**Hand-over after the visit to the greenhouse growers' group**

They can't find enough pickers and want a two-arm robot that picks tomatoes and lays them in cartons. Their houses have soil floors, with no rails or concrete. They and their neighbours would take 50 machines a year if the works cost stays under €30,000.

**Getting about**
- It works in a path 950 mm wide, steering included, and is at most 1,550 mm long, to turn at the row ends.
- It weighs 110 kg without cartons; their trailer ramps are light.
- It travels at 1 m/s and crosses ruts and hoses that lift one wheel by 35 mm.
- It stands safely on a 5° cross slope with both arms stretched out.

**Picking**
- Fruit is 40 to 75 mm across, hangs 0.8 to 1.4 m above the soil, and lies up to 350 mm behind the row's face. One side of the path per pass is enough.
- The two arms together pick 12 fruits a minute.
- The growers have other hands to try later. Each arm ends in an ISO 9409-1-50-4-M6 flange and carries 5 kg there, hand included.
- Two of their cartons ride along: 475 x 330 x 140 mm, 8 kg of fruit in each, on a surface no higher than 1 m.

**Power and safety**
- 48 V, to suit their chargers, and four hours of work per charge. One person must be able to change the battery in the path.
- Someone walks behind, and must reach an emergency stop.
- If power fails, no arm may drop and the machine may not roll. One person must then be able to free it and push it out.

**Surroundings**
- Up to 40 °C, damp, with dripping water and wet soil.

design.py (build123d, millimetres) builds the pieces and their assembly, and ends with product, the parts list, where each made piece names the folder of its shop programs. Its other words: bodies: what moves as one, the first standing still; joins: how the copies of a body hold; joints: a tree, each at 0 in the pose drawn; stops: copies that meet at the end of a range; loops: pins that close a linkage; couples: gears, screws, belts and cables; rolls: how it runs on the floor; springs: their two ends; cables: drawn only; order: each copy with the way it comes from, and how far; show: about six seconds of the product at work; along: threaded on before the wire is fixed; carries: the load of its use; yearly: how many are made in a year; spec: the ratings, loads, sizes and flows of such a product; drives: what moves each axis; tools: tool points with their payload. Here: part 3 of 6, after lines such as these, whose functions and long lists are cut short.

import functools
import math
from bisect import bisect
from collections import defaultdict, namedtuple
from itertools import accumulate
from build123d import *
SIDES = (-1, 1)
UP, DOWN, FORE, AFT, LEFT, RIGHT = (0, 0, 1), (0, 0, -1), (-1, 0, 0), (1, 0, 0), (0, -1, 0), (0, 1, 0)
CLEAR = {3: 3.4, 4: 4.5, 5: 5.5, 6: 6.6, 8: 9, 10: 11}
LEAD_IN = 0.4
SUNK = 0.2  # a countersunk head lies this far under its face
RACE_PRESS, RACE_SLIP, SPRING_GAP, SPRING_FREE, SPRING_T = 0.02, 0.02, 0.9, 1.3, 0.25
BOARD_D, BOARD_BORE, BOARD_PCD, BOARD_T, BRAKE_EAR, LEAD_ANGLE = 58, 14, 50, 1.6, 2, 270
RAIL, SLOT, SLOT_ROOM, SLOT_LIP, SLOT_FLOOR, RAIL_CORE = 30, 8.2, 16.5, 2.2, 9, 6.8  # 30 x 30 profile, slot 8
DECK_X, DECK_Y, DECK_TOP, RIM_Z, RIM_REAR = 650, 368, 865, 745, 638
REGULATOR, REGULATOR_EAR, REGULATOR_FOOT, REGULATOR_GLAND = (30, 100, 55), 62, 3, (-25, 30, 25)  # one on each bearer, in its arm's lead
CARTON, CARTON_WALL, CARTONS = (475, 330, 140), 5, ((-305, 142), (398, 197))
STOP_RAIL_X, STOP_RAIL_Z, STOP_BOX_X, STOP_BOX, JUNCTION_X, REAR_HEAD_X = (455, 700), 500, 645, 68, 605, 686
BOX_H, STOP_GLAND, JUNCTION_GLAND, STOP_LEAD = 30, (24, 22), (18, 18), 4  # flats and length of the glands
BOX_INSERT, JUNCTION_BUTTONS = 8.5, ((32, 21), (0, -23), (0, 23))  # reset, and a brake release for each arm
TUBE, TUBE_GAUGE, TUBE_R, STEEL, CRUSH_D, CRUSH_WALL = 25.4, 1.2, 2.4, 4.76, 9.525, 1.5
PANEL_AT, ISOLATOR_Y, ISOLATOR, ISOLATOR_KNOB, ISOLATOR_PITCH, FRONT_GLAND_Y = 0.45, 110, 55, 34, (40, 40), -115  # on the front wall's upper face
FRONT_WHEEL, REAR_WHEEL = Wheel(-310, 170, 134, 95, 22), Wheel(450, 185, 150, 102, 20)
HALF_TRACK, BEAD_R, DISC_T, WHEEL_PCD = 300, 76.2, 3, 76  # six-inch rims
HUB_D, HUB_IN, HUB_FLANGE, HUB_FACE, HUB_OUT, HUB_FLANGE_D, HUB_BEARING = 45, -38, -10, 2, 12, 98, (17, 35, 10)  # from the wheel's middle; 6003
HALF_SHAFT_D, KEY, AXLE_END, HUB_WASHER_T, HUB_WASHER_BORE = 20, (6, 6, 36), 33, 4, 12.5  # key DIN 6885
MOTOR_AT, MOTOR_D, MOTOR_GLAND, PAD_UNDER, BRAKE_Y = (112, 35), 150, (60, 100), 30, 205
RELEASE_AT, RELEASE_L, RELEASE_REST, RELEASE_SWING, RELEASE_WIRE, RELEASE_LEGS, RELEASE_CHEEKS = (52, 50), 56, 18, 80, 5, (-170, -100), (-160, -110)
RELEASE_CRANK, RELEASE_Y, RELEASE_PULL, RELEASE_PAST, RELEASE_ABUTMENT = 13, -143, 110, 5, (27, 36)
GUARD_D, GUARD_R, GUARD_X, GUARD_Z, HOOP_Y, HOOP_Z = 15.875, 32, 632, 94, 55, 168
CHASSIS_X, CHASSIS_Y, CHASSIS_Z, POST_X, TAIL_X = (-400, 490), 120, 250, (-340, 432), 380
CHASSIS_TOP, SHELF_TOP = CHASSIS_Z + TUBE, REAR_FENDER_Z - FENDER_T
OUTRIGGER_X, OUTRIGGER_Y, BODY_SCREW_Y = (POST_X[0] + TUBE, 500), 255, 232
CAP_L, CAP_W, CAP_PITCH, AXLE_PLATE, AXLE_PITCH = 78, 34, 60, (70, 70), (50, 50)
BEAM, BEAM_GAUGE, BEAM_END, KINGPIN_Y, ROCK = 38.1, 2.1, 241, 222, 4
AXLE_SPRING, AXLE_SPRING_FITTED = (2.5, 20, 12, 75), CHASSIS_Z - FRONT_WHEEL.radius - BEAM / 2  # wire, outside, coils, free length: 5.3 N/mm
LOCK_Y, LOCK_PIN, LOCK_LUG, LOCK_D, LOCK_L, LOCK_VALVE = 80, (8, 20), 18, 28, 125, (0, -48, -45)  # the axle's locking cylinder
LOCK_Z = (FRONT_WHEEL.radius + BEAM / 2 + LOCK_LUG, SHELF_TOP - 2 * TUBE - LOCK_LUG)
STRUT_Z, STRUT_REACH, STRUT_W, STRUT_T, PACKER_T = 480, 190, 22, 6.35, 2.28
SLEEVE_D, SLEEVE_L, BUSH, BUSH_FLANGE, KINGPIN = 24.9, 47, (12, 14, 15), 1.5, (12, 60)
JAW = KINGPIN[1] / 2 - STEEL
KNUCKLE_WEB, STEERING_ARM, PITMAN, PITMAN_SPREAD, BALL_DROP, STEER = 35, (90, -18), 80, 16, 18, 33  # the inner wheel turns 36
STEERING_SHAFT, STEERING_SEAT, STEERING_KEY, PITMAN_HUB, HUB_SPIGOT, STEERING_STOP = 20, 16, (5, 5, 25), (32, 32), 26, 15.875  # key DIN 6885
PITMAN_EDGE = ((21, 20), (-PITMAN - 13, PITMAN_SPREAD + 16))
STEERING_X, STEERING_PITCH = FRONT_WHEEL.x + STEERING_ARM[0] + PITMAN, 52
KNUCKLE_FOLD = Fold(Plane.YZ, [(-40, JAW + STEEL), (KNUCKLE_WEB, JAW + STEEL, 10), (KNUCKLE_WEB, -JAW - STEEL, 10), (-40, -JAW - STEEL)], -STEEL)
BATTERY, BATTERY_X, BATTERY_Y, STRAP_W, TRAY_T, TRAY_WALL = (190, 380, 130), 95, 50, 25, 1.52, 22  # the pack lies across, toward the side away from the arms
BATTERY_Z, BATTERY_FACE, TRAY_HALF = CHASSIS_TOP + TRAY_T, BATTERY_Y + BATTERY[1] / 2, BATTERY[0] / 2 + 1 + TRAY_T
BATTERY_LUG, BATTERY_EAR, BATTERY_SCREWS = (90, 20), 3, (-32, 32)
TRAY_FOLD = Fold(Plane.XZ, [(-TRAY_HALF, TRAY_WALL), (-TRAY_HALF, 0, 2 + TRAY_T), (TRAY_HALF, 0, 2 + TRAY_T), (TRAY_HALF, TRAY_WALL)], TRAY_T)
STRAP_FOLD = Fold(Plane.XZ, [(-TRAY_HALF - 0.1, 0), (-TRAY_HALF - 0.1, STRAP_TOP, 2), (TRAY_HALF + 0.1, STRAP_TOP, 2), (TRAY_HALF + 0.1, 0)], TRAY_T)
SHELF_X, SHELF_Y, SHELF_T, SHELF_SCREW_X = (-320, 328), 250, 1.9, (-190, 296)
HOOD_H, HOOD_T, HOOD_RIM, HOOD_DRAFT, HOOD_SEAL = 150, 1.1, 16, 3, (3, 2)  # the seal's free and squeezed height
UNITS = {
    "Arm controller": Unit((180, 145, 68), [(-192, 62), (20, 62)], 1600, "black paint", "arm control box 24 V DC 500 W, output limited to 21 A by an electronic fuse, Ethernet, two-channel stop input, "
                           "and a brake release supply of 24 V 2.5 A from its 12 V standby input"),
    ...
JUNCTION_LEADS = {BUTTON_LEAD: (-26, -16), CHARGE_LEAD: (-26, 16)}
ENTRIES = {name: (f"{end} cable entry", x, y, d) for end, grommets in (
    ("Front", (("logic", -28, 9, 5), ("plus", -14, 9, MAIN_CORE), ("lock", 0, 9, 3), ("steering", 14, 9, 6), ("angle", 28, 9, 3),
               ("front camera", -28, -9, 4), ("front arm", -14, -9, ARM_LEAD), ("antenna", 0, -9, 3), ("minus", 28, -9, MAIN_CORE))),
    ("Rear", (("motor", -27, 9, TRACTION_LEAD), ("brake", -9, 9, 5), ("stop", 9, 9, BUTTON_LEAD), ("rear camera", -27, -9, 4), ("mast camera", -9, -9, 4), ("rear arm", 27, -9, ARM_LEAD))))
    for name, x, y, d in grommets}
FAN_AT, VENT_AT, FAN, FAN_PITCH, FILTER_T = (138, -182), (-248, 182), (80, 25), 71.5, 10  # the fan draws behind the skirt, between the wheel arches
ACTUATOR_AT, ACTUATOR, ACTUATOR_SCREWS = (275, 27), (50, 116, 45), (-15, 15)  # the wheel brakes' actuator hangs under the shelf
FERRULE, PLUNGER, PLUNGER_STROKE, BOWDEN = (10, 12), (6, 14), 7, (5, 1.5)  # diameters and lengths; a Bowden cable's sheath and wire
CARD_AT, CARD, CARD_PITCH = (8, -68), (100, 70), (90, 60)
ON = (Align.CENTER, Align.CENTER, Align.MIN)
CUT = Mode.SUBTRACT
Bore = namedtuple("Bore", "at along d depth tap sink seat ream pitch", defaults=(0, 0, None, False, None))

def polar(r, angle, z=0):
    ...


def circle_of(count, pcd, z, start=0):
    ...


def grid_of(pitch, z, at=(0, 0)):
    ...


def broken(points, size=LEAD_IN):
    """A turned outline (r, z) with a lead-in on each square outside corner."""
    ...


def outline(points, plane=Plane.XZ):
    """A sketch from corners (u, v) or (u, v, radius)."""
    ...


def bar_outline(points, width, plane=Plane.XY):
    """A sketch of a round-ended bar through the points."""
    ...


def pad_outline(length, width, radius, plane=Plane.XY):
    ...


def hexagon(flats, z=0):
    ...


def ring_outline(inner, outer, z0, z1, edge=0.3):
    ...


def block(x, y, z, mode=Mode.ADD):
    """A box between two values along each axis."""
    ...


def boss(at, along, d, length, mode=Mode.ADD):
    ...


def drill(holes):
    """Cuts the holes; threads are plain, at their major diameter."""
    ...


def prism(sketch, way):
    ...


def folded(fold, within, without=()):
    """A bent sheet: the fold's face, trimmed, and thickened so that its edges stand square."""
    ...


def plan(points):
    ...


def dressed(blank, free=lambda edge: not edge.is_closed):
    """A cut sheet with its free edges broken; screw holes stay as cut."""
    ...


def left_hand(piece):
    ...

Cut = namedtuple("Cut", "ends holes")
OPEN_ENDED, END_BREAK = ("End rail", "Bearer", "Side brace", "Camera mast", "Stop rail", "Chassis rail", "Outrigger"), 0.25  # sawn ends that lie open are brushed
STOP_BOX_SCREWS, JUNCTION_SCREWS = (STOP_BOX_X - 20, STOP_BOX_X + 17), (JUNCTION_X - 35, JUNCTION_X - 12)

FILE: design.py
def box_base(length, screws, lead_side, flats, reach):
    """The lower half of a plastic box, with a gland on each side, one of them plugged, and two brass inserts in its floor."""
    with BuildPart() as part:
        extrude(pad_outline(length, STOP_BOX, 6), BOX_H)
        extrude(pad_outline(length - 5, STOP_BOX - 5, 3.5, Plane.XY.offset(BOX_INSERT + 2)), BOX_H, mode=CUT)
        for side in SIDES:
            gland, dome = Plane((0, side * STOP_BOX / 2, BOX_H / 2), AFT, (0, side, 0)), (flats - 1) / 2
            extrude(hexagon(flats).moved(gland.location), 5)
            extrude(hexagon(flats - 0.5, 7).moved(gland.location), flats / 3)
            revolve(outline([(0, 5), (dome, 5), (dome, reach, flats / 4), (0, reach)]).moved(gland.location), Axis(gland.origin, gland.z_dir))
            boss(gland.offset(reach).origin, -gland.z_dir, 7, 3, CUT)
        boss((0, 0, BOX_H / 2), (0, lead_side, 0), STOP_LEAD, STOP_BOX, CUT)
        for x in screws:
            boss((x, 0, 0), UP, 6, BOX_INSERT, CUT)
    return part.part


def make_stop_box():
    return box_base(STOP_BOX, [x - STOP_BOX_X for x in STOP_BOX_SCREWS], -1, *STOP_GLAND)


def make_stop_lid():
    with BuildPart() as part:
        extrude(pad_outline(STOP_BOX, STOP_BOX, 6, Plane.XY.offset(BOX_H)), 27)
        fillet(part.edges().group_by(Axis.Z)[-1], 4)
        extrude(pad_outline(STOP_BOX - 5, STOP_BOX - 5, 3.5, Plane.XY.offset(BOX_H)), 24, mode=CUT)
        block((-15, 15), (-20, 20), (22, 55))  # contact blocks
        boss((0, 0, 57), UP, 29, 21)
    return part.part


def make_stop_button():
    with BuildPart() as part:
        revolve(outline([(0, 78), (14, 78), (15, 83), (20, 85), (20, 93, 3), (0, 95)]), Axis.Z)
    return part.part


def junction_tabs():
    """They rise from the box's long walls into the lid."""
    with BuildPart() as part:
        for side in SIDES:
            extrude(outline([(-16, BOX_H), (16, BOX_H), (10, BOX_H + 6, 4), (-10, BOX_H + 6, 4)], Plane.XZ.offset(side * STOP_BOX / 2)), -side * 2.5)
    return part.part


def make_junction_box():
    with BuildPart() as part:
        add(box_base(90, [x - JUNCTION_X for x in JUNCTION_SCREWS], 1, *JUNCTION_GLAND))
        add(junction_tabs())
    return part.part


def make_junction_lid():
    with BuildPart() as part:
        extrude(pad_outline(90, STOP_BOX, 6, Plane.XY.offset(BOX_H)), 30)
        fillet(part.edges().group_by(Axis.Z)[-1], 4)
        extrude(pad_outline(85, STOP_BOX - 5, 3.5, Plane.XY.offset(BOX_H)), 27, mode=CUT)
        boss((15, 0, 22), UP, 24, 44)  # charge socket
        add(junction_tabs(), mode=CUT)
        for at in JUNCTION_BUTTONS:
            boss((*at, 50), UP, 12, 14)
        for d, (x, y) in JUNCTION_LEADS.items():  # glands
            boss((x, -y, 60), UP, d + 10, 10)
            boss((x, -y, 55), UP, d, 15, CUT)
    return part.part


def make_gland():
    with BuildPart() as part:
        extrude(hexagon(19), 3.5)
        revolve(outline([(0, -8), (8, -8), (8, 0), (7.6, 0), (7.6, 5.5), (10.6, 5.5), (10.6, 19), (7.6, 25), (0, 25)]), Axis.Z)
        Hole(4.5)
    return part.part


def make_carton():
    length, width, high = CARTON
    x, y, dip = length / 2, width / 2, 130
    with BuildPart() as part:
        extrude(pad_outline(length, width, 4), high)
        block((CARTON_WALL - x, x - CARTON_WALL), (CARTON_WALL - y, y - CARTON_WALL), (CARTON_WALL, high - CARTON_WALL), CUT)
        block((CARTON_WALL - x, x - CARTON_WALL), (17 - y, y - 17), (CARTON_WALL, high), CUT)
        extrude(outline([(-dip - 6, high + 1), (-dip, high - 40), (dip, high - 40), (dip + 6, high + 1)]), width, both=True, mode=CUT)
        for end in SIDES:
            extrude(pad_outline(80, 44, 6, Plane.YZ.offset(end * x)), 12, both=True, mode=CUT)
            for side in SIDES:
                extrude(outline([(end * (x - 78), high - 1), (end * (x - 74), high + 14), (end * (x - 38), high + 14), (end * (x - 34), high - 1)],
                                Plane.XZ.offset(side * (y - 14))), CARTON_WALL / 2, both=True)
            extrude(bar_outline([(end * (dip - u), high - 46) for u in (25, 45)], 3, Plane.XZ), width, both=True, mode=CUT)
    return part.part


def make_tomatoes():
    """A carton's fill: two layers, and a few on top."""
    pitch, row, r = 76, 71, 39.5
    bottom = [((i - 2.5) * pitch, (j - 1.5) * row, r, r) for i in range(6) for j in range(4)]
    middle = [((i - 2) * pitch, (j - 1) * pitch, 86 + 2 * ((i + 2 * j) % 3), 35 + (2 * i + j) % 3) for i in range(5) for j in range(3)]
    top = [(i * pitch, j * pitch, 124, 35.5) for i, j in ((-1.5, -0.5), (-0.5, -0.5), (-1.5, 0.5), (1.5, 0.5))]
    with BuildPart() as part:
        add([Solid.make_sphere(radius).moved(Location((x, y, z), (0, 0, 20))) for x, y, z, radius in bottom + middle + top])
    return part.part


# ======================================================================== chassis: tubes lie along their own x
def tube_holes(*xs):
    return [Bore((x, 0, TUBE / 2), DOWN, 9.6, TUBE + 2) for x in xs]


def vent(x):
    return [Bore((x, TUBE / 2, 0), LEFT, 4, 4)]


STOP_FOOT_TOP = STOP_RAIL_Z - RAIL / 2 - STEEL
BUMP_Z = FRONT_WHEEL.radius + BEAM / 2 / math.cos(math.radians(ROCK)) + (CHASSIS_Y + TUBE / 2) * math.tan(math.radians(ROCK))
TUBES = {
    "Chassis rail": Cut(CHASSIS_X, []),
    "Cross tube": Cut((TUBE / 2 - CHASSIS_Y, CHASSIS_Y - TUBE / 2), vent(80)),
    "Deck post": Cut((CHASSIS_TOP, RIM_Z - RAIL - STEEL), vent(CHASSIS_TOP + 30) + [Bore((STRUT_Z, TUBE / 2, 0), LEFT, 9.6, TUBE + 2)]),
    "Shelf tube": Cut((POST_X[0] - TUBE / 2, OUTRIGGER_X[1] - TUBE / 2), tube_holes(*SHELF_SCREW_X)),
    "Outrigger": Cut((-OUTRIGGER_Y, OUTRIGGER_Y), tube_holes(-BODY_SCREW_Y, BODY_SCREW_Y)),
    "Stop post": Cut((SHELF_TOP, STOP_FOOT_TOP), vent(SHELF_TOP + 15)),
    "Bump stop": Cut((BUMP_Z, CHASSIS_Z), []),
}


def tube(name):
    x0, x1 = TUBES[name].ends
    with BuildPart() as part:
        with BuildSketch(Plane.YZ.offset(x0)):
            RectangleRounded(TUBE, TUBE, TUBE_R)
            RectangleRounded(TUBE - 2 * TUBE_GAUGE, TUBE - 2 * TUBE_GAUGE, TUBE_R - TUBE_GAUGE, mode=CUT)
        extrude(amount=x1 - x0)
        if name in OPEN_ENDED:
            chamfer(part.faces().filter_by(Axis.X).edges(), END_BREAK)
        drill(TUBES[name].holes)
    return part.part


def make_chassis_rail():
    return tube("Chassis rail")


def make_cross_tube():
    return tube("Cross tube")


def make_deck_post():
    return tube("Deck post")


def make_shelf_tube():
    return tube("Shelf tube")


def make_outrigger():
    return tube("Outrigger")


def make_stop_post():
    return tube("Stop post")


def make_bump_stop():
    return tube("Bump stop")


def make_axle_spring():
    """It stands preloaded in a bump stop, between rail and beam. The pair only centres the axle, with 11 N m at full rock, so that both driven wheels keep their load."""
    wire, outside, *_ = AXLE_SPRING
    with BuildPart() as part:
        boss((0, 0, 0), UP, outside, AXLE_SPRING_FITTED)
        Hole(outside / 2 - wire)
    return part.part


def lock_lug_holes():
    return [Bore((0, 0, STEEL), DOWN, LOCK_PIN[0] + 0.1, STEEL + 1)]


def make_lock_lug():
    with BuildPart() as part:
        extrude(outline([(-16, -LOCK_LUG), (16, -LOCK_LUG), (11, 11, 9), (-11, 11, 9)], Plane.XY), STEEL)
        drill(lock_lug_holes())
    return part.part


def lock_eye():
    wide = LOCK_PIN[1] - 2 * STEEL - 0.4
    boss((-wide / 2, 0, 0), AFT, 20, wide)
    boss((-wide, 0, 0), AFT, LOCK_PIN[0] + 0.05, 2 * wide, CUT)


def make_lock_cylinder():
    """Its valve is shut unless the robot drives: while the arms work, the front axle is rigid and all four wheels bear their moment."""
    with BuildPart() as part:
        boss((0, 0, -15), DOWN, LOCK_D, LOCK_L - 15)
        boss((0, 0, 0), DOWN, 9, 15)
        boss((0, 0, LOCK_VALVE[2]), LEFT, 24, -LOCK_VALVE[1])
        lock_eye()
        boss((0, 0, -LOCK_L), UP, 9.06, 55, CUT)
    return part.part


def make_lock_rod():
    with BuildPart() as part:
        boss((0, 0, 0), UP, 9, LOCK_Z[1] - LOCK_Z[0] - LOCK_L + 40)
        lock_eye()
    return part.part


def make_crush_tube():
    with BuildPart() as part:
        with BuildSketch():
            Circle(CRUSH_D / 2)
            Circle(CRUSH_D / 2 - CRUSH_WALL, mode=CUT)
        extrude(amount=-TUBE)
    return part.part


def steel_plate(length, width, holes, thickness=STEEL):
    with BuildPart() as part:
        with BuildSketch():
            RectangleRounded(length, width, 4)
            for at, d in holes:
                with Locations(at):
                    Circle(d / 2, mode=CUT)
        extrude(amount=thickness)
    return part.part


def post_cap_holes():
    return [Bore((s * CAP_PITCH / 2, 0, STEEL), DOWN, 6, STEEL + 4, tap=STEEL + 2) for s in SIDES]


def make_post_cap():
    with BuildPart() as part:
        extrude(pad_outline(CAP_L, CAP_W, 4), STEEL)
        drill(post_cap_holes())
    return part.part


def make_axle_plate():
    return steel_plate(*AXLE_PLATE, [(p, CLEAR[8]) for p in grid_of(AXLE_PITCH, 0)])


def make_guard_foot():
    with BuildPart() as part:
        with BuildSketch():
            add(bar_outline([(p.X, p.Y) for p in grid_of(AXLE_PITCH, 0)[::3]], 24))
            with Locations(*grid_of(AXLE_PITCH, 0)[::3]):
                Circle(CLEAR[8] / 2, mode=CUT)
        extrude(amount=STEEL)
    return part.part


def make_steering_plate():
    return steel_plate(80, 2 * CHASSIS_Y + 8, [((0, 0), 26.4), *(((0, s * 80), 50) for s in SIDES), *((p, CLEAR[6]) for p in grid_of((STEERING_PITCH,) * 2, 0))])


def pivot_cheek_holes():
    return [Bore((0, 0, STEEL), DOWN, KINGPIN[0] + 0.2, STEEL + 1)]


def make_pivot_cheek():
    top = CHASSIS_TOP - 6 - FRONT_WHEEL.radius
    with BuildPart() as part:
        extrude(outline([(-16, -20, 14), (16, -20, 14), (55, top, 3), (-55, top, 3)], Plane.XY), STEEL)
        boss((0, 52, 0), UP, 46, STEEL, CUT)
        drill(pivot_cheek_holes())
    return part.part


def front_beam_holes():
    return [Bore((BEAM / 2, 0, 0), FORE, 25, BEAM + 2), *(Bore((0, s * KINGPIN_Y, BEAM / 2), DOWN, 25, BEAM + 2) for s in SIDES)]


def make_front_beam():
    with BuildPart() as part:
        with BuildSketch(Plane.XZ):
            RectangleRounded(BEAM, BEAM, 1.5 * BEAM_GAUGE)
            RectangleRounded(BEAM - 2 * BEAM_GAUGE, BEAM - 2 * BEAM_GAUGE, BEAM_GAUGE / 2, mode=CUT)
        extrude(amount=BEAM_END, both=True)
        drill(front_beam_holes())
    return part.part


def pivot_sleeve_profile():
    return broken([(BUSH[1] / 2, -SLEEVE_L / 2), (SLEEVE_D / 2, -SLEEVE_L / 2), (SLEEVE_D / 2, SLEEVE_L / 2), (BUSH[1] / 2, SLEEVE_L / 2)])


def make_pivot_sleeve():
    with BuildPart() as part:
        revolve(outline(pivot_sleeve_profile()), Axis.Z)
    return part.part


def make_bush():
    bore, seat = BUSH[0] / 2 + 0.025, BUSH[1] / 2 + 0.015
    with BuildPart() as part:
        revolve(outline(broken([(bore, -BUSH[2]), (seat, -BUSH[2]), (seat, 0), (10, 0), (10, BUSH_FLANGE), (bore, BUSH_FLANGE)], 0.3)), Axis.Z)
    return part.part


def make_shoulder_screw(d, shoulder):
    """ISO 7379."""
    head, high, key, stud, length = {8: (13, 5.5, 4, 6, 11), 12: (18, 9, 6, 10, 16)}[d]
    with BuildPart() as part:
        revolve(outline(broken([(0, high), (head / 2, high), (head / 2, 0), (d / 2, 0), (d / 2, -shoulder), (stud / 2, -shoulder), (stud / 2, -shoulder - length), (0, -shoulder - length)])), Axis.Z)
        extrude(hexagon(key, high), -high / 2, mode=CUT)
    return part.part


def knuckle_holes(side=1):
    return [Bore((0, 0, JAW + STEEL), DOWN, KINGPIN[0] + 0.1, 2 * (JAW + STEEL) + 2), Bore((0, side * KNUCKLE_WEB, 0), (0, -side, 0), 16, STEEL + 1)]


@functools.cache
def make_right_knuckle():
    x, y = STEERING_ARM
    shape = plan([(-24, 50), (-24, -19, 14), (24, -19), (x + 13, y - 15, 12), (x + 13, y + 12, 12), (24, 12, 5), (24, 50)])
    short_jaw = Solid.make_box(200, 200, 20, Plane((24, -100, -JAW - 15)))
    with BuildPart() as part:
        add(folded(KNUCKLE_FOLD, shape, [short_jaw, Solid.make_cylinder(4.2, 60, Plane((x, y, 0)))]))
        drill(knuckle_holes())
    return part.part


def make_left_knuckle():
    return left_hand(make_right_knuckle())


def stub_axle_profile():
    """Along the wheel's axis, from its middle."""
    web, seat = KINGPIN_Y + KNUCKLE_WEB - HALF_TRACK, (HUB_BEARING[0] - RACE_SLIP) / 2
    return broken([(0, web - STEEL + 0.5), (7.95, web - STEEL + 0.5), (7.95, web), (11, web), (11, HUB_IN), (seat, HUB_IN), (seat, HUB_OUT - 1), (6, HUB_OUT - 1), (6, AXLE_END - 1.2),
                   (4.8, AXLE_END), (0, AXLE_END)])


def make_stub_axle():
    with BuildPart() as part:
        revolve(outline(stub_axle_profile()), Axis.Z)
    return part.part


def make_pitman_arm():
    with BuildPart() as part:
        with BuildSketch():
            add(outline([(x, s * y, 12) for s in SIDES for x, y in PITMAN_EDGE[::s]], Plane.XY))
            Circle(HUB_SPIGOT / 2 + 0.1, mode=CUT)
            with Locations(*[(-PITMAN, s * PITMAN_SPREAD) for s in SIDES]):
                Circle(4.2, mode=CUT)
        extrude(amount=STEEL)
    return part.part


def pitman_hub_profile():
    (d, length), bore = PITMAN_HUB, STEERING_SEAT / 2
    return broken([(bore, -1), (HUB_SPIGOT / 2, -1), (HUB_SPIGOT / 2, STEEL), (d / 2, STEEL), (d / 2, length), (bore, length)])


STEERING_KEYWAY = (STEERING_SEAT / 2 - 3, STEERING_SEAT / 2 + 2.3)


def make_pitman_hub():
    with BuildPart() as part:
        revolve(outline(pitman_hub_profile()), Axis.Z)
        block((0, STEERING_KEYWAY[1]), (-STEERING_KEY[0] / 2, STEERING_KEY[0] / 2), (-1, PITMAN_HUB[1]), CUT)
    return part.part


def make_steering_key():
    with BuildPart() as part:
        with BuildSketch(Plane.YZ.offset(STEERING_KEYWAY[0])), Locations((0, PITMAN_HUB[1] / 2)):
            SlotOverall(STEERING_KEY[2], STEERING_KEY[0], rotation=90)
        extrude(amount=STEERING_KEY[1])
    return part.part


def steering_stop_at(side):
    """Where the pitman arm's edge meets it at full lock."""
    root, tip = (Vector(x, side * y) for x, y in PITMAN_EDGE)
    along = (tip - root).normalized()
    return (root + along * 62 + along.cross(Vector(0, 0, side)) * (STEERING_STOP / 2)).rotate(Axis.Z, -side * STEER)


def make_steering_stop():
    with BuildPart() as part:
        boss((0, 0, ARM_Z - 1), UP, STEERING_STOP, CHASSIS_Z - STEEL - ARM_Z + 1)
    return part.part


TIE_ROD = KINGPIN_Y + STEERING_ARM[1] - PITMAN_SPREAD
ARM_Z = FRONT_WHEEL.radius + JAW


def make_tie_rod():
    with BuildPart() as part:
        boss((0, 0, 0), RIGHT, 8, TIE_ROD)
        for y, way in ((0, 1), (TIE_ROD, -1)):
            boss((0, y, -4.5), UP, 24, 9)
            extrude(hexagon(12).moved(Plane((0, y + way * 14, 0), AFT, (0, way, 0)).location), 26)
            with Locations((0, y, 0)):
                Sphere(8.04, mode=CUT)
    return part.part


def make_ball_stud():
    with BuildPart() as part:
        Sphere(8)
        boss((0, 0, 0), UP, 8, BALL_DROP + 16)
        extrude(hexagon(12, BALL_DROP), -4)
    return part.part


def make_steering_motor():
    with BuildPart() as part:
        extrude(pad_outline(70, 70, 10), 48)
        boss((0, 0, 0), DOWN, 26, 4)
        boss((0, 0, 48), UP, 38, 16)
        boss((-14, 30, 30), RIGHT, 54, 72)
        boss((0, 0, -4), UP, STEERING_SHAFT + 0.1, 40.1, CUT)
        drill(steering_motor_holes())
    return part.part


def steering_motor_holes():
    return [Bore(p, UP, 6, 12, tap=10) for p in grid_of((STEERING_PITCH,) * 2, 0)]


def make_steering_shaft():
    """About the pitman arm's underside."""
    with BuildPart() as part:
        seat, top = STEERING_SEAT / 2 - 0.01, CHASSIS_Z + 36 - ARM_Z
        revolve(outline(broken([(0, top), (STEERING_SHAFT / 2, top), (STEERING_SHAFT / 2, PITMAN_HUB[1]), (seat, PITMAN_HUB[1]), (seat, 0), (6, 0), (6, -22), (0, -22)])), Axis.Z)
        add(make_steering_key(), mode=CUT)
    return part.part


GUARD_TOP = REAR_WHEEL.radius - PAD_UNDER - STEEL
GUARD_PATH = [(x, s * CHASSIS_Y, z) for s in SIDES for x, z in ((REAR_WHEEL.x, GUARD_TOP), (REAR_WHEEL.x, GUARD_Z), (GUARD_X, GUARD_Z))[::-s]]
HOOP_PATH = [(GUARD_X, s * HOOP_Y, z) for s in SIDES for z in (GUARD_Z + GUARD_D / 2, HOOP_Z)[::-s]]


def bent_tube(path):
    with BuildPart() as part:
        with BuildLine() as line:
            FilletPolyline(*path, radius=GUARD_R)
        with BuildSketch(Plane(path[0], z_dir=Vector(path[1]) - path[0])):
            Circle(GUARD_D / 2)
            Circle(GUARD_D / 2 - TUBE_GAUGE, mode=CUT)
        sweep(path=line.wire())
    return part.part


def make_motor_guard():
    return bent_tube(GUARD_PATH)


def make_guard_hoop():
    return bent_tube(HOOP_PATH)


def strip(width):
    return plan([(-300, -width / 2), (300, -width / 2), (300, width / 2), (-300, width / 2)])


def battery_tray_blank():
    with BuildPart() as part:
        add(folded(TRAY_FOLD, strip(BATTERY[1]), [prism(pad_outline(BATTERY[0] - 42, BATTERY[1] - 54, 35), UP)]))
    return part.part


def make_battery_tray():
    return dressed(battery_tray_blank())


def make_battery_strap():
    with BuildPart() as part:
        add(folded(STRAP_FOLD, strip(STRAP_W)))
    return part.part


def battery_lug_holes():
    return [Bore((x, 0, STEEL), DOWN, 6, STEEL + 4, tap=STEEL + 2) for x in BATTERY_SCREWS]


def make_battery_lug():
    with BuildPart() as part:
        extrude(pad_outline(*BATTERY_LUG, 2), STEEL)
        drill(battery_lug_holes())
    return part.part


BATTERY_PLUG = (24, BATTERY[1] / 2 + 11, BATTERY[2] - 22)


def make_battery():
    """Its end toward the hatch has the ear that holds it, a handle, and the angled output and charge plugs."""
    (width, length, high), (x, y, z) = BATTERY, BATTERY_PLUG
    with BuildPart() as part:
        extrude(pad_outline(width, length, 8), high)
        chamfer(part.edges().group_by(Axis.Z)[-1], 5)
        chamfer(part.edges().group_by(Axis.Z)[0], 2)
        block((-BATTERY_LUG[0] / 2, BATTERY_LUG[0] / 2), (length / 2, length / 2 + BATTERY_EAR), (-TRAY_T - BATTERY_LUG[1], 30))
        drill([Bore((s, length / 2, -TRAY_T - BATTERY_LUG[1] / 2), RIGHT, CLEAR[6], BATTERY_EAR + 1) for s in BATTERY_SCREWS])
        extrude(bar_outline([(s * 55, length / 2 + out) for s in SIDES for out in (0, 32)[::-s]], 8, Plane.XY.offset(45)), 12)
        block((-x, x), (length / 2, y + 11), (z - 11, z + 11))
    return part.part


def isolator_holes():
    return [Bore(p, DOWN, 4, 9, tap=8) for p in grid_of(ISOLATOR_PITCH, 0)]


def make_isolator():
    """Its case lies behind the wall; the knob stands through it."""
    with BuildPart() as part:
        extrude(pad_outline(ISOLATOR, ISOLATOR, 4), -45)
        boss((0, 0, 0), UP, ISOLATOR_KNOB, 6)
        extrude(pad_outline(8, ISOLATOR_KNOB - 2, 3), 18)
        drill(isolator_holes())
    return part.part


def brake_actuator_holes():
    return [Bore((x, 0, 0), DOWN, 4, 9, tap=8) for x in ACTUATOR_SCREWS]


def actuator_outlet(k):
    """The left calliper's cable (-1), the hand release's (0), the right calliper's (1)."""
    return Vector(ACTUATOR[0] / 2 + FERRULE[1], k * 30, -ACTUATOR[2] / 2)


def plunger_face():
    return actuator_outlet(0) - (FERRULE[1] + PLUNGER_STROKE, 0, 0)


def make_brake_actuator():
    """Its spring pulls both callipers' cables whenever it has no current. The middle cable draws the spring back by hand, and a switch then locks the drive out."""
    with BuildPart() as part:
        extrude(pad_outline(*ACTUATOR[:2], 6), -ACTUATOR[2])
        for k in (-1, 0, 1):
            boss(actuator_outlet(k), FORE, *FERRULE)
        boss(actuator_outlet(0), FORE, BOWDEN[1] + 1, FERRULE[1], CUT)
        boss(plunger_face() + (PLUNGER_STROKE, 0, 0), FORE, PLUNGER[0] + 0.1, PLUNGER[1] + PLUNGER_STROKE, CUT)
        drill(brake_actuator_holes())
    return part.part


def make_release_plunger():
    """The actuator's moving part: it holds the nipple of the hand release's wire, and takes the spring with it."""
    with BuildPart() as part:
        boss(plunger_face(), FORE, *PLUNGER)
        chamfer(part.edges().filter_by(GeomType.CIRCLE), LEAD_IN)
    return part.part


def regulator_gland(side):
    x, y, z = REGULATOR_GLAND
    return Vector(x, side * y, z)


def make_shunt_regulator():
    width, length, high = REGULATOR
    with BuildPart() as part:
        extrude(pad_outline(width, length, 3), high)
        extrude(pad_outline(width, 2 * REGULATOR_EAR + 18, 4), REGULATOR_FOOT)
        with Locations((0, 0, high)), GridLocations(0, 8, 1, 11):
            Box(width, 5, 24, mode=CUT)
        for side in SIDES:
            boss(regulator_gland(side), AFT, 18, 12)
            boss((0, side * REGULATOR_EAR, 0), UP, CLEAR[6], REGULATOR_FOOT, CUT)
    return part.part


def unit_ears(unit):
    return [Vector(s * (unit.size[0] / 2 + 7), 0, 2) for s in SIDES]


def make_unit(unit):
    """A cased unit on a foot with two ears: ribs on its top, and a row of sockets."""
    length, width, high = unit.size
    with BuildPart() as part:
        extrude(pad_outline(length, width, 4), high - 5)
        extrude(pad_outline(length + 26, min(width - 12, 40), 3), 2)
        with Locations(*unit_ears(unit)):
            Hole(CLEAR[4] / 2)
        block((6 - length / 2, length / 2 - 6), (-8, 8), (high - 5, high))
        for y in range(16, width // 2 - 3, 8):
            with Locations((0, y, high - 5), (0, -y, high - 5)):
                Box(length - 12, 3, 3, align=ON)
    return part.part


def make_cable_entry(name):
    unit = UNITS[name]
    length, width, high = unit.size
    with BuildPart() as part:
        extrude(pad_outline(length, width, 4), high)
        extrude(pad_outline(length + 26, width - 12, 3), 2)
        drill([Bore(p, DOWN, CLEAR[4], 3) for p in unit_ears(unit)] + [Bore((x, y, high), DOWN, d, high + 1) for frame, x, y, d in ENTRIES.values() if frame == name])
    return part.part


def shelf_outline(inset, z, radius):
    return pad_outline(SHELF_X[1] - SHELF_X[0] - 2 * inset, 2 * (SHELF_Y - inset), radius, Plane((sum(SHELF_X) / 2, 0, z)))


def hood_screws(z):
    edge = HOOD_RIM / 2 - 1
    return [Vector(x, s * (SHELF_Y - edge), z) for x in (-220, 0, 220) for s in SIDES] + [Vector(x - e * edge, s * 70, z) for e, x in zip(SIDES, SHELF_X) for s in SIDES]


def hood_form(wall, beyond=0):
    """The hood's outside, or with wall its inside, on a base that reaches beyond its rim; z counts from the rim's underside."""
    lean = (HOOD_H - wall) * math.tan(math.radians(HOOD_DRAFT))
    with BuildPart() as part:
        loft([shelf_outline(HOOD_RIM + wall, 0, 24 - wall).face(), shelf_outline(HOOD_RIM + wall + lean, HOOD_H - wall, 24 - wall - lean).face()])
        fillet(part.edges().group_by(Axis.Z)[-1], 12 - wall)
        block((SHELF_X[0] - beyond, SHELF_X[1] + beyond), (-SHELF_Y - beyond, SHELF_Y + beyond), (-20, HOOD_T - wall))
        fillet(part.faces().filter_by(Axis.Z).sort_by(Axis.Z)[1].inner_wires()[0].edges(), 3 + wall)
    return part.part


def hood_holes():
    return [Bore(p, DOWN, 5, HOOD_T + 1) for p in hood_screws(HOOD_T)]


def make_hood():
    """With the shelf it makes a closed case for the electrics; cables and air pass only through the shelf, from below."""
    with BuildPart() as part:
        add(hood_form(0))
        add(hood_form(HOOD_T, 1), mode=CUT)
        drill(hood_holes())
    return part.part


def make_hood_seal():
    with BuildPart() as part:
        extrude(shelf_outline(1, 0, 10), HOOD_SEAL[0])
        extrude(shelf_outline(HOOD_RIM - 2, 0, 26), HOOD_SEAL[0], mode=CUT)
        with Locations(*hood_screws(0)):
            Hole(2.5)
    return part.part


def vent_screws(at, z):
    return [Vector(at[0] + s * (FAN[0] / 2 + 7), at[1], z) for s in SIDES]


def make_air_filter():
    with BuildPart() as part:
        extrude(pad_outline(FAN[0], FAN[0], 4), FILTER_T)
        with GridLocations(0, 9, 1, 7):
            Box(60, 7, FILTER_T / 2, align=ON, mode=CUT)
        with Locations(*vent_screws((0, 0), 0)):
            Box(14, 20, 2, align=ON)
            Hole(CLEAR[4] / 2)
    return part.part


def shelf_nuts():
    """Place and thread of each clinch nut in the shelf's underside."""
    spots = [Vector(*at) + (ear.X, 0, 0) for unit in UNITS.values() for at in unit.places for ear in unit_ears(unit)]
    return [(p, 4) for p in spots + vent_screws(FAN_AT, 0) + vent_screws(VENT_AT, 0) + hood_screws(0)] + [(p, 3) for p in grid_of(CARD_PITCH, 0, CARD_AT)]


def shelf_holes():
    return [Bore(p + (0, 0, SHELF_T), DOWN, CLINCH[d][0], SHELF_T + 1) for p, d in shelf_nuts()]


def make_shelf():
    with BuildPart() as part:
        with BuildSketch():
            with Locations((sum(SHELF_X) / 2, 0)):
                RectangleRounded(SHELF_X[1] - SHELF_X[0], 2 * SHELF_Y, 10)
            with Locations(FAN_AT, VENT_AT):
                Circle(FAN[0] / 2 - 2, mode=CUT)
            for entry in (UNITS["Front cable entry"], UNITS["Rear cable entry"]):
                with Locations(*entry.places):
                    RectangleRounded(entry.size[0] - 10, entry.size[1] - 10, 4, mode=CUT)
            with Locations(*[(ACTUATOR_AT[0] + x, ACTUATOR_AT[1]) for x in ACTUATOR_SCREWS]):
                Circle(CLEAR[4] / 2, mode=CUT)
            for unit in (unit for unit in UNITS.values() if unit.size[0] >= 150):  # the power units shed heat through their bases
                with Locations(*unit.places):
                    RectangleRounded(unit.size[0] - 30, unit.size[1] - 30, 8, mode=CUT)
            with Locations(*[(x, s * (CHASSIS_Y + TUBE)) for x in SHELF_SCREW_X for s in SIDES]):
                Circle(3.5, mode=CUT)
        extrude(amount=SHELF_T)
        drill(shelf_holes())
    return part.part


def make_fan():
    with BuildPart() as part:
        extrude(pad_outline(FAN[0], FAN[0], 4), FAN[1])
        Hole(FAN[0] / 2 - 2)
        boss((0, 0, 0), UP, 32, FAN[1] - 2)
        with PolarLocations(27, 4):
            Box(25, 4, 3, align=ON)
        with Locations((0, 0, FAN[1] - 1.2)), PolarLocations(0, 2, 0, 180):
            Box(FAN[0] - 2, 2, 1.2, align=ON)
        for r in (10, 19, 28):  # finger guard
            revolve(ring_outline(r, r + 2, FAN[1] - 1.2, FAN[1]), Axis.Z)
        with Locations((0, 0, 14)), PolarLocations(25, 7):
            Box(22, 18, 1.2, rotation=(40, 0, 0))
        with Locations(*grid_of((FAN_PITCH,) * 2, FAN[1])):
            Hole(CLEAR[4] / 2)
        with Locations((0, 0, -FILTER_T)):
            add(make_air_filter())
    return part.part


def make_vehicle_board():
    return steel_plate(*CARD, [(p, 3.2) for p in grid_of(CARD_PITCH, 0)], BOARD_T)


# ======================================================================== wheels: z runs outward along the axle from the wheel's middle
def hub_outside():
    return [(HUB_D / 2, HUB_IN), (HUB_D / 2, HUB_FLANGE), (HUB_FLANGE_D / 2, HUB_FLANGE), (HUB_FLANGE_D / 2, HUB_FACE), (HUB_D / 2, HUB_FACE), (HUB_D / 2, HUB_OUT)]

def hub_holes():
    return [Bore(p, DOWN, 8, HUB_FACE - HUB_FLANGE + 5, tap=HUB_FACE - HUB_FLANGE + 2.5) for p in circle_of(3, WHEEL_PCD, HUB_FACE, 60)]


def front_hub_profile():
    race, wide = (HUB_BEARING[1] - RACE_PRESS) / 2, HUB_BEARING[2]
    return broken(hub_outside() + [(race, HUB_OUT), (race, HUB_OUT - wide), (race - 2.5, HUB_OUT - wide), (race - 2.5, HUB_IN + wide), (race, HUB_IN + wide), (race, HUB_IN)])


def make_front_hub():
    with BuildPart() as part:
        revolve(outline(front_hub_profile()), Axis.Z)
        drill(hub_holes())
    return part.part


def rear_hub_profile():
    return broken(hub_outside() + [(HALF_SHAFT_D / 2, HUB_OUT), (HALF_SHAFT_D / 2, HUB_IN)])


KEYWAY_TO = HALF_SHAFT_D / 2 + 2.8


def make_rear_hub():
    with BuildPart() as part:
        revolve(outline(rear_hub_profile()), Axis.Z)
        block((0, KEYWAY_TO), (-KEY[0] / 2, KEY[0] / 2), (HUB_IN, HUB_OUT), CUT)
        drill(hub_holes())
    return part.part


def hub_spacer_profile():
    z0, z1 = HUB_IN + HUB_BEARING[2], HUB_OUT - HUB_BEARING[2]
    return broken([(8.6, z0), (10.8, z0), (10.8, z1), (8.6, z1)], 0.3)


def make_hub_spacer():
    with BuildPart() as part:
        revolve(outline(hub_spacer_profile()), Axis.Z)
    return part.part


def hub_washer_profile():
    return broken([(HUB_WASHER_BORE / 2, 0), (11, 0), (11, 1), (20, 1), (20, HUB_WASHER_T), (HUB_WASHER_BORE / 2, HUB_WASHER_T)], 0.3)


def make_hub_washer():
    with BuildPart() as part:
        revolve(outline(hub_washer_profile()), Axis.Z)
    return part.part


def bead(wheel):
    return wheel.width / 2 - 14


def make_rim(wheel):
    seat, sheet = bead(wheel), 2
    outer = [(BEAD_R - 10, 20), (BEAD_R - 5, 26), (BEAD_R - 5, 36), (BEAD_R, 41), (BEAD_R, seat), (wheel.rim - 3, seat), (wheel.rim, seat + 5)]
    inner = [(wheel.rim - 2, seat + 6), (wheel.rim - 4.5, seat + sheet), (BEAD_R - sheet, seat + sheet, 3), (BEAD_R - sheet, 42), (BEAD_R - 7, 37), (BEAD_R - 7, 27), (BEAD_R - 12, 21)]
    disc = [(BEAD_R - 12, HUB_FACE + DISC_T), (HUB_D / 2 + 0.1, HUB_FACE + DISC_T), (HUB_D / 2 + 0.1, HUB_FACE), (BEAD_R - 12, HUB_FACE)]
    with BuildPart() as part:
        revolve(outline(outer + inner + disc + [(p[0], -p[1], *p[2:]) for p in (outer + inner)[::-1]]), Axis.Z)
        for d, length in ((12, 6), (7, 26)):  # the valve
            boss((BEAD_R - 6, 0, 31), (-1, 0, 0.8), d, length)
        drill([Bore(p, DOWN, CLEAR[8], DISC_T + 1) for p in circle_of(3, WHEEL_PCD, HUB_FACE + DISC_T, 60)])
    return part.part


def make_tyre(wheel):
    """A hollow carcass with a row of blocks on each shoulder, and chevrons, whole and split in turn, between them; each block and wing has a sipe."""
    r, w, seat, lug, a = wheel.radius, wheel.width / 2, bead(wheel), 10, 0.44 * math.pi * wheel.radius / wheel.lugs
    outer = [(BEAD_R, seat - 8), (BEAD_R, seat), (wheel.rim - 2.5, seat), (wheel.rim + 14, w, 20), (r - 21, w, 22)]
    inner = [(wheel.rim, seat - 8), (wheel.rim + 18, w - 7), (r - 42, w - 9), (r - 29, w - 20)]
    back = lambda points: [(p[0], -p[1], *p[2:]) for p in points[::-1]]
    crown = prism(outline([(r - 22, -0.6 * w), (r - 6, -0.6 * w), (r, -9), (r, 9), (r - 6, 0.6 * w), (r - 22, 0.6 * w), (r - 15, 0)]), RIGHT)
    wing = lambda s, root: [(a * 1.4, s * root), (a * 0.1, s * w * 0.52), (-a * 1.7, s * w * 0.44), (-a * 0.5, s * root)]
    shoulders = [Solid.extrude(outline([(r - 23, s * 0.62 * w), (r - 7, s * 0.64 * w), (r - 14, s * (w - 3)), (r - 36, s * (w + 0.5)), (r - 40, s * (w - 4))], Plane.XZ.offset(1.8 * a)).face(),
                               (0, 2 * a, 0)) for s in SIDES]
    rows = [shoulders + [prism(outline(shape, Plane.YZ), AFT).intersect(crown).solid() for shape in middle] for middle in ([wing(1, 0) + wing(-1, 0)[2:0:-1]], [wing(s, 4) for s in SIDES])]
    slit = lambda s, line: [(u * a + e * 0.8, s * (v * w + e)) for e in SIDES for u, v in line[::e]]
    sipes = [Solid.extrude(outline(slit(s, line), Plane.YZ.offset(r - deep)).face(), (deep, 0, 0))
             for s in SIDES for line, deep in ((((0.1, 0.16), (-0.5, 0.38)), 6.5), (((-1.2, 0.78), (-0.4, 0.78)), 13))]
    rows = [[piece.cut(*sipes).solid() for piece in row] for row in rows]
    with BuildPart() as part:
        revolve(outline(outer + [(r - lug + 2, 0, 150)] + back(outer) + back(inner[::-1]) + [(r - lug - 8, 0)] + inner[::-1]), Axis.Z)
        for s in SIDES:  # the kerb rib
            revolve(outline([(r - 49, s * (w - 3)), (r - 47, s * (w + 1.5)), (r - 45, s * (w + 1.5)), (r - 43, s * (w - 3))]), Axis.Z)
        revolve(outline([(r - lug - 2, -0.6), (r - lug + 0.5, -0.6), (r - lug + 0.5, 0.6), (r - lug - 2, 0.6)]), Axis.Z)  # the mould's seam
        add([piece.rotate(Axis.Z, 90 + 360 * k / wheel.lugs) for k in range(wheel.lugs) for piece in rows[k % 2]])
    return part.part


# ======================================================================== transaxle: about the axle's middle
PAD_TOP = CHASSIS_Z - STEEL - REAR_WHEEL.radius
AXLE_TUBE_Y = BRAKE_Y - 12


def transaxle_holes():
    return [Bore(p, way, 8, 16, tap=14) for s in SIDES for z, way, every in ((PAD_TOP, DOWN, 1), (-PAD_UNDER, UP, 3)) for p in grid_of(AXLE_PITCH, z, (0, s * CHASSIS_Y))[::every]]


def about_release(r, angle, y):
    """A point at r from the release lever's axis, so many degrees up from aft."""
    return Vector(RELEASE_AT[0], y, RELEASE_AT[1]) + polar(r, angle).rotate(Axis.X, 90)


def release_crank(y):
    return about_release(RELEASE_CRANK, RELEASE_PULL + 180 + RELEASE_PAST - RELEASE_SWING, y)


def release_bracket():
    """Two cheeks behind the left pad: the outer one carries the cable's abutment, the inner one the lever's two stop pins."""
    (x, z), (outer, inner), (mouth, seat) = RELEASE_AT, RELEASE_CHEEKS, RELEASE_ABUTMENT
    pull, top = about_release(1, RELEASE_PULL, 0) - (x, 0, z), about_release((mouth + seat) / 2, RELEASE_PULL, outer)
    block((26, 37), (outer - 4, inner + 4), (z - 9, z + 9))
    for y in RELEASE_CHEEKS:
        extrude(outline([(36, z - 9), (x, z - 9), (x + 13, z - 9, 3), (x + 13, z + 13, 8), (36, z + 13, 3)], Plane.XZ.offset(-y)), 4, both=True)
        extrude(hexagon(7).moved(Plane((x + 13, y, z), UP, AFT).location), 3)
    extrude(bar_outline([(x - 4, z + 9), (top.X, top.Z)], 8, Plane.XZ.offset(-outer)), 4, both=True)
    extrude(pad_outline(seat - mouth, 9, 1, Plane(top, pull, RIGHT)), RELEASE_Y + 5 - outer)
    boss(about_release(mouth, RELEASE_PULL, RELEASE_Y), pull, 2.5, seat - mouth, CUT)
    for side, angle in zip(SIDES, (RELEASE_REST, RELEASE_REST + RELEASE_SWING)):
        boss(about_release(9, angle, inner) + polar(RELEASE_WIRE / 2 + 2, angle + side * 90).rotate(Axis.X, 90), RIGHT, 4, RELEASE_LEGS[1] + 3 - inner)
    boss((x, outer - 4, z), RIGHT, RELEASE_WIRE + 0.1, inner - outer + 8, CUT)


def make_transaxle():
    x, z = MOTOR_AT
    with BuildPart() as part:
        extrude(bar_outline([(0, 0), (x, z)], 118, Plane.XZ), 66)
        fillet(part.edges().group_by(Axis.Y)[0], 16)
        extrude(bar_outline([(0, 0), (x, z)], 136, Plane.XZ.offset(24)), 12)
        boss((x, 0, z), LEFT, MOTOR_D, 8)
        boss((x - 8, -60, z - 2), LEFT, 56, 46)
        fillet(part.edges().group_by(Axis.Y)[0], 8)
        for p in circle_of(6, 128, 0, 15):
            boss((x + p.X, 0, z + p.Y), LEFT, 15, 44)
            extrude(hexagon(10).moved(Plane((x + p.X, -44, z + p.Y), AFT, LEFT).location), 5)
        for angle in (-75, -15, 45, 105):  # ribs round the pinion's bearing
            way = polar(1, angle)
            extrude(outline([(20, 6), (70, 6), (66, 52), (20, 92)], Plane((x, 0, z), (way.X, 0, way.Y), (way.Y, 0, -way.X))), 2, both=True)
        boss((0, -AXLE_TUBE_Y, 0), RIGHT, 46, 2 * AXLE_TUBE_Y)
        for side in SIDES:
            y = side * CHASSIS_Y
            block((-20, 20), (y - 16, y + 16), (-PAD_UNDER, PAD_TOP))
            for level, way in ((PAD_TOP, -20), (-PAD_UNDER, 20)):
                extrude(pad_outline(68, 68, 8, Plane((0, y, level))), way)
            block((-12, 12), (side * (AXLE_TUBE_Y - 16), side * (AXLE_TUBE_Y - 10)), (0, 85))
            boss((0, side * AXLE_TUBE_Y, 0), (0, -side, 0), 26.1, 100.1, CUT)
        release_bracket()
        drill(transaxle_holes())
    return part.part


def make_traction_motor():
    r = MOTOR_D / 2
    with BuildPart() as part:
        revolve(outline([(0, 0), (r, 0), (r, 8), (r - 6, 8), (r - 6, 74), (r, 74), (r, 84), (r - 3, 84), (r - 6, 138, 20), (0, 138)]), Axis.Z)
        with Locations((0, 0, 8)), PolarLocations(r - 4.2, 28):
            Box(8, 5, 66, align=ON)
        with Locations((0, 0, 84)), PolarLocations(r - 7, 4, 20):
            Cylinder(6.5, 30, align=ON)
        for p in circle_of(4, 2 * r - 12, 94, 55):  # the cowl's screws
            out = Vector(p.X, p.Y).normalized()
            boss(p, out, 9, 5)
            extrude(hexagon(3, 5).moved(Plane(p, z_dir=out).location), -2, mode=CUT)
        extrude(pad_outline(50, 42, 5, Plane((0, 12 - r, 25), AFT, LEFT)), 24)  # the terminal box, and its gland
        boss((0, -MOTOR_GLAND[1], MOTOR_GLAND[0]), RIGHT, 20, 32)
        extrude(hexagon(22, r - 7).moved(Plane((0, 0, MOTOR_GLAND[0]), AFT, LEFT).location), 20)
    return part.part


def make_half_shaft():
    """With its brake disc; about the wheel's middle."""
    disc, middle = BRAKE_Y - HALF_TRACK, (HUB_IN + HUB_OUT) / 2
    with BuildPart() as part:
        revolve(outline(broken([(0, disc - 112), (13, disc - 112), (13, disc - 11.8), (22, disc - 11.8), (22, disc - 1.5), (75, disc - 1.5), (75, disc + 1.5), (13, disc + 1.5), (13, HUB_IN),
                                (HALF_SHAFT_D / 2 - 0.015, HUB_IN), (HALF_SHAFT_D / 2 - 0.015, HUB_OUT - 1), (6, HUB_OUT - 1), (6, AXLE_END), (0, AXLE_END)])), Axis.Z)
        with Locations(*circle_of(8, 90, disc)):
            Cylinder(9, 4, mode=CUT)
        block((HALF_SHAFT_D / 2 - 3.5, HALF_SHAFT_D), (-KEY[0] / 2, KEY[0] / 2), (middle - KEY[2] / 2, middle + KEY[2] / 2), CUT)
    return part.part


def make_axle_key():
    with BuildPart() as part:
        with BuildSketch(Plane.YZ.offset(HALF_SHAFT_D / 2 - 3.5)), Locations((0, (HUB_IN + HUB_OUT) / 2)):
            SlotOverall(KEY[2], KEY[0], rotation=90)
        extrude(amount=KEY[1])
    return part.part


def make_calliper():
    """About the brake disc's middle; +y is outward."""
    with BuildPart() as part:
        extrude(pad_outline(58, 36, 8, Plane((0, -22, 76), AFT, RIGHT)), 36)
        boss((0, -22, 96), RIGHT, 22, 22)
        block((20, 48), (-20, -12), (82, 94))
        block((-40, 40), (-2, 2), (50, 77), CUT)
    return part.part


def make_release_lever():
    """A bail of spring wire, whose ends meet in the inner cheek."""
    axle, grip = (lambda y: about_release(0, 0, y)), (lambda y: about_release(RELEASE_L, RELEASE_REST, y))
    (left, right), joint, throw = RELEASE_LEGS, RELEASE_CHEEKS[1], (RELEASE_Y + 7, RELEASE_Y - 7)
    with BuildPart() as part:
        with BuildLine() as line:
            FilletPolyline(axle(joint - 0.1), axle(throw[0]), *map(release_crank, throw), axle(throw[1]), axle(left), grip(left), grip(right), axle(right), axle(joint + 0.1), radius=RELEASE_WIRE)
        with BuildSketch(Plane(line.wire() @ 0, z_dir=line.wire() % 0)):
            Circle(RELEASE_WIRE / 2)
        sweep(path=line.wire())
    return part.part


# ======================================================================== standard parts
# Machine screws without a lock nut are set with medium thread locker, which also seals the drums' radial holes.
CAP_HEADS = {3: (5.5, 2.5), 4: (7, 3), 6: (10, 5), 8: (13, 6)}  # ISO 4762: head, key
BUTTON_HEADS = {3: (5.7, 2), 4: (7.6, 2.5), 6: (10.5, 4)}  # ISO 7380
CLINCH = {3: (4.2, 6.3, 1.5), 4: (5.4, 7.9, 2)}  # shank, body, height
NUTS = {6: (10, 5.2, 7), 8: (13, 6.8, 9.2), 10: (16, 8.4, 11.4), 12: (18, 10.8, 14.4)}  # ISO 7040: flats, hexagon, height


def screw(d, length, head, key, top):
    with BuildPart() as part:
        revolve(outline([(0, -length), (d / 2 - 0.35, -length), (d / 2, 0.35 - length), *head, (0, top)]), Axis.Z)
        extrude(hexagon(key, top), -0.4 * d, mode=CUT)
    return part.part


def make_cap_screw(d, length):
    head, key = CAP_HEADS[d]
    return screw(d, length, [(d / 2, 0), (head / 2, 0), (head / 2, 0.9 * d), (0.45 * head, d)], key, d)


def make_button_screw(d, length):
    head, key = BUTTON_HEADS[d]
    return screw(d, length, [(d / 2, 0), (head / 2, 0), (head / 2, 0.08 * d), (0.42 * head, 0.3 * d), (0.24 * head, 0.55 * d)], key, 0.55 * d)


def make_countersunk_screw(d, length):
    return screw(d, length, [(d / 2, -0.62 * d), (1.12 * d, 0)], {3: 2, 4: 2.5, 5: 3, 6: 4}[d], 0)


def make_set_screw(d, length):
    return screw(d, length, [(d / 2, 0)], 0.45 * d, 0)


def make_hexagon_bolt(d, length):
    with BuildPart() as part:
        extrude(hexagon(NUTS[d][0]), 0.66 * d)
        boss((0, 0, 0), DOWN, d, length)
    return part.part


def make_tapping_screw(d, length):
    with BuildPart() as part:
        revolve(outline([(0, -length), (0.35, -length), (d / 2, 2.8 - length), (d / 2, 0), (3.3, 0), (3.3, 1.7), (2.25, 2.9), (0, 2.9)]), Axis.Z)
        with Locations((0, 0, 2.9)), PolarLocations(0, 2, 0, 180):
            Box(3.6, 0.8, 3, mode=CUT)
    return part.part


def make_lock_nut(d):
    flats, high, top = NUTS[d]
    with BuildPart() as part:
        extrude(hexagon(flats), high)
        revolve(outline([(0, high), (0.47 * flats, high), (0.4 * flats, top), (0, top)]), Axis.Z)
        Hole(d / 2)
    return part.part


def make_nut(d, flats, high):
    with BuildPart() as part:
        extrude(hexagon(flats), high)
        Hole(d / 2)
    return part.part


def make_clinch_nut(d):
    shank, body, high = CLINCH[d]
    with BuildPart() as part:
        boss((0, 0, 0), UP, body, high)
        boss((0, 0, 0), DOWN, shank, 0.9)
        Hole(d / 2)
    return part.part


def make_dowel(d, length):
    with BuildPart() as part:
        Cylinder(d / 2, length, align=ON)
        chamfer(part.edges().filter_by(GeomType.CIRCLE), d / 10)
    return part.part


# ======================================================================== places, joins and order of assembly
PLACES, BODIES, JOINS, JOINTS, LOOPS, COUPLES, STOPS, SPRINGS, DRIVES, TOOLS, CABLES, ORDER = defaultdict(list), defaultdict(list, frame=[]), [], [], [], [], [], [], [], [], [], []
HERE = Location()


def site(at, z=UP, x=None):
    return Plane(origin=at, x_dir=x, z_dir=z).location


def spot(place, point):
    return (place * Pos(Vector(point))).position


def way(place, direction):
    return spot(place, direction) - place.position


def put(piece, place=HERE, body="frame", on=(), by=None):
    """Places a copy, and joins it to the copies named."""
    PLACES[piece].append(place)
    copy = f"{piece}-{len(PLACES[piece])}"
    BODIES[body].append(copy)
    JOINS.extend([copy, other, by] for other in ([on] if isinstance(on, str) else on))
    return copy


class Steps(list):
    """Steps of assembly; directions count in the frame given."""

    def __init__(self, frame=HERE):
        super().__init__()
        self.frame = frame

    def __call__(self, copies, source=None, travel=0):
        self.append({"put": [copies] if isinstance(copies, str) else copies, **({"from": way(self.frame, source), "travel": travel} if travel else {})})
        return copies

    def screws(self, piece, places, body="frame", travel=20):
        """Each comes along its own axis; those that are parallel share a step."""
        steps = defaultdict(list)
        for place in places:
            steps[tuple(round(v, 6) for v in way(place, UP))].append(put(piece, place, body))
        self.extend({"put": copies, "from": source, "travel": travel} for source, copies in steps.items())

    def aside(self, name):
        ORDER.append({"group": name, "steps": list(self)})
        return "@" + name


def hinge(name, on, moves, at, axis, span=None, kind="hinge", **more):
    JOINTS.append({"name": name, "type": kind, "on": on, "moves": moves, "at": Vector(at), "axis": Vector(axis), **({"range": span} if span else {}), **more})


def cable(d, *points, finish="black rubber"):
    CABLES.append({"d": d, "finish": finish, "through": list(points)})


def via(point, direction, body="frame", place=HERE):
    return [body, spot(place, point), way(place, direction).normalized()]


def sunk(place, holes):
    return [place * site(Vector(h.at) + Vector(h.along) * SUNK, -Vector(h.along)) for h in holes]


def slot_nuts(steps, places, source, travel):
    """They slide in from the rail's end, the furthest first."""
    for place in sorted(places, key=lambda p: p.position.dot(Vector(source))):
        steps(put("Slot nut", place), source, travel)


def lock_pin(k):
    """The middle of the locking cylinder's lower (0) or upper (1) eye."""
    return Vector(OUTRIGGER_X[0], LOCK_Y, LOCK_Z[k])


def lock_lugs(k):
    return [site(lock_pin(k) + (x, 0, 0), AFT, (RIGHT, LEFT)[k]) for x in (-LOCK_PIN[1] / 2, LOCK_PIN[1] / 2 - STEEL)]


def pin_lock(main, k, body):
    main.screws("Lock pin", [site(lock_pin(k) - (LOCK_PIN[1] / 2, 0, 0), FORE)], body, 35)
    main.screws("Lock nut M6", [site(lock_pin(k) + (LOCK_PIN[1] / 2, 0, 0), AFT)], body, 14)


def lay_axle_lock(main):
    pair = main([put("Lock cylinder", Pos(lock_pin(1)), "lock cylinder"), put("Lock rod", Pos(lock_pin(0)), "lock rod")], DOWN, 170)
    pin_lock(main, 1, "frame")
    hinge("lock cylinder", "frame", "lock cylinder", lock_pin(1), AFT)
    hinge("lock rod", "lock cylinder", "lock rod", lock_pin(1) - (0, 0, LOCK_L), UP, kind="slide")
    LOOPS.append({"between": ["lock rod", "front beam"], "at": lock_pin(0), "axis": AFT})
    return pair


def lay_chassis():
    weld, x_front = Steps(), FRONT_WHEEL.x
    across = lambda x, z: site((x, 0, z), UP, RIGHT)
    upright = lambda x, y: site((x, y, 0), RIGHT, UP)
    rails = weld([put("Chassis rail", Pos(0, s * CHASSIS_Y, CHASSIS_Z + TUBE / 2)) for s in SIDES])
    ties = weld([put("Cross tube", across(x, CHASSIS_Z + TUBE / 2), on=rails, by="weld") for x in (*(x_front + s * (JAW + STEEL + TUBE / 2) for s in SIDES), TAIL_X)], UP, 40)
    weld([put("Pivot cheek", site((x_front + s * JAW, 0, FRONT_WHEEL.radius), (s, 0, 0), (0, s, 0)), on=tie, by="weld") for s, tie in zip(SIDES, ties)], DOWN, 40)
    weld([put("Bump stop", upright(x_front, s * CHASSIS_Y), on=r, by="weld") for s, r in zip(SIDES, rails)], DOWN, 40)
    weld([put("Axle plate", Pos(REAR_WHEEL.x, s * CHASSIS_Y, CHASSIS_Z - STEEL), on=r, by="weld") for s, r in zip(SIDES, rails)], DOWN, 20)
    plate = weld(put("Steering plate", Pos(STEERING_X, 0, CHASSIS_Z - STEEL), on=rails, by="weld"), DOWN, 20)
    weld([put("Steering stop", Pos(steering_stop_at(s) + (STEERING_X, 0, 0)), on=plate, by="weld") for s in SIDES], DOWN, 20)
    tray = weld(put("Battery tray", Pos(BATTERY_X, BATTERY_Y, CHASSIS_TOP), on=rails, by="weld"), UP, 20)
    weld(put("Battery strap", Pos(BATTERY_X, -CHASSIS_Y, CHASSIS_TOP), on=[rails[0], tray], by="weld"), UP, 30)
    weld(put("Battery lug", site((BATTERY_X, BATTERY_FACE - STEEL, CHASSIS_TOP - BATTERY_LUG[1] / 2), RIGHT, AFT), on=tray, by="weld"), DOWN, 20)
    posts = weld([put("Deck post", upright(x, s * CHASSIS_Y), on=r, by="weld") for x in POST_X for s, r in zip(SIDES, rails)], UP, 20)
    front = weld(put("Outrigger", across(OUTRIGGER_X[0], SHELF_TOP - 1.5 * TUBE), on=posts[:2], by="weld"), AFT, 20)
    weld([put("Lock lug", place, on=front, by="weld") for place in lock_lugs(1)], DOWN, 20)
    shelves = weld([put("Shelf tube", Pos(0, s * (CHASSIS_Y + TUBE), SHELF_TOP - TUBE / 2), on=[front, *posts[k::2]], by="weld") for k, s in enumerate(SIDES)], UP, 300)
    rear = weld(put("Outrigger", across(OUTRIGGER_X[1], SHELF_TOP - TUBE / 2), on=shelves, by="weld"), AFT, 20)
    stub = weld(put("Stop post", upright(OUTRIGGER_X[1], 0), on=rear, by="weld"), UP, 20)
    caps = [site((x, s * CHASSIS_Y, RIM_Z - RAIL - STEEL), UP, RIGHT) for x in POST_X for s in SIDES] + [Pos(OUTRIGGER_X[1], 0, STOP_FOOT_TOP)]
    weld([put("Post cap", place, on=post, by="weld") for place, post in zip(caps, posts + [stub])], UP, 20)
    bolted = [(f"{name}-{k + 1}", place * Pos(hole.at)) for name in ("Shelf tube", "Outrigger") for k, place in enumerate(PLACES[name]) for hole in TUBES[name].holes]
    weld([put("Crush tube", place, on=member, by="weld") for member, place in bolted], UP, 30)
    for s, x, post in zip(SIDES, POST_X, posts[::2]):
        weld(put("Crush tube", site((x + s * TUBE / 2, -CHASSIS_Y, STRUT_Z), (s, 0, 0)), on=post, by="weld"), (s, 0, 0), 30)
    return weld.aside("chassis")


def wheel_place(wheel, side):
    return site((wheel.x, side * HALF_TRACK, wheel.radius), (0, side, 0), AFT)


def lay_wheel(main, wheel, side, end, body):
    place, out = wheel_place(wheel, side), (0, side, 0)
    axle, seat = body.replace("front wheel", "knuckle"), place * Pos(0, 0, HUB_OUT + HUB_WASHER_T)
    washer = seat * (Rot(180, 0, 0) if wheel is REAR_WHEEL else Pos(0, 0, -HUB_WASHER_T))  # its wide face bears on a rear hub, its narrow one on a bearing's inner ring
    main(put("Hub washer", washer, axle), out, 30)
    main(put("Lock nut M12", seat, axle), out, 30)
    main([put(f"{end} rim", place, body), put(f"{end} tyre", place, body)], out, 170)
    main.screws("Hexagon bolt M8x16", [place * Pos(p) for p in circle_of(3, WHEEL_PCD, HUB_FACE + DISC_T, 60)], body)
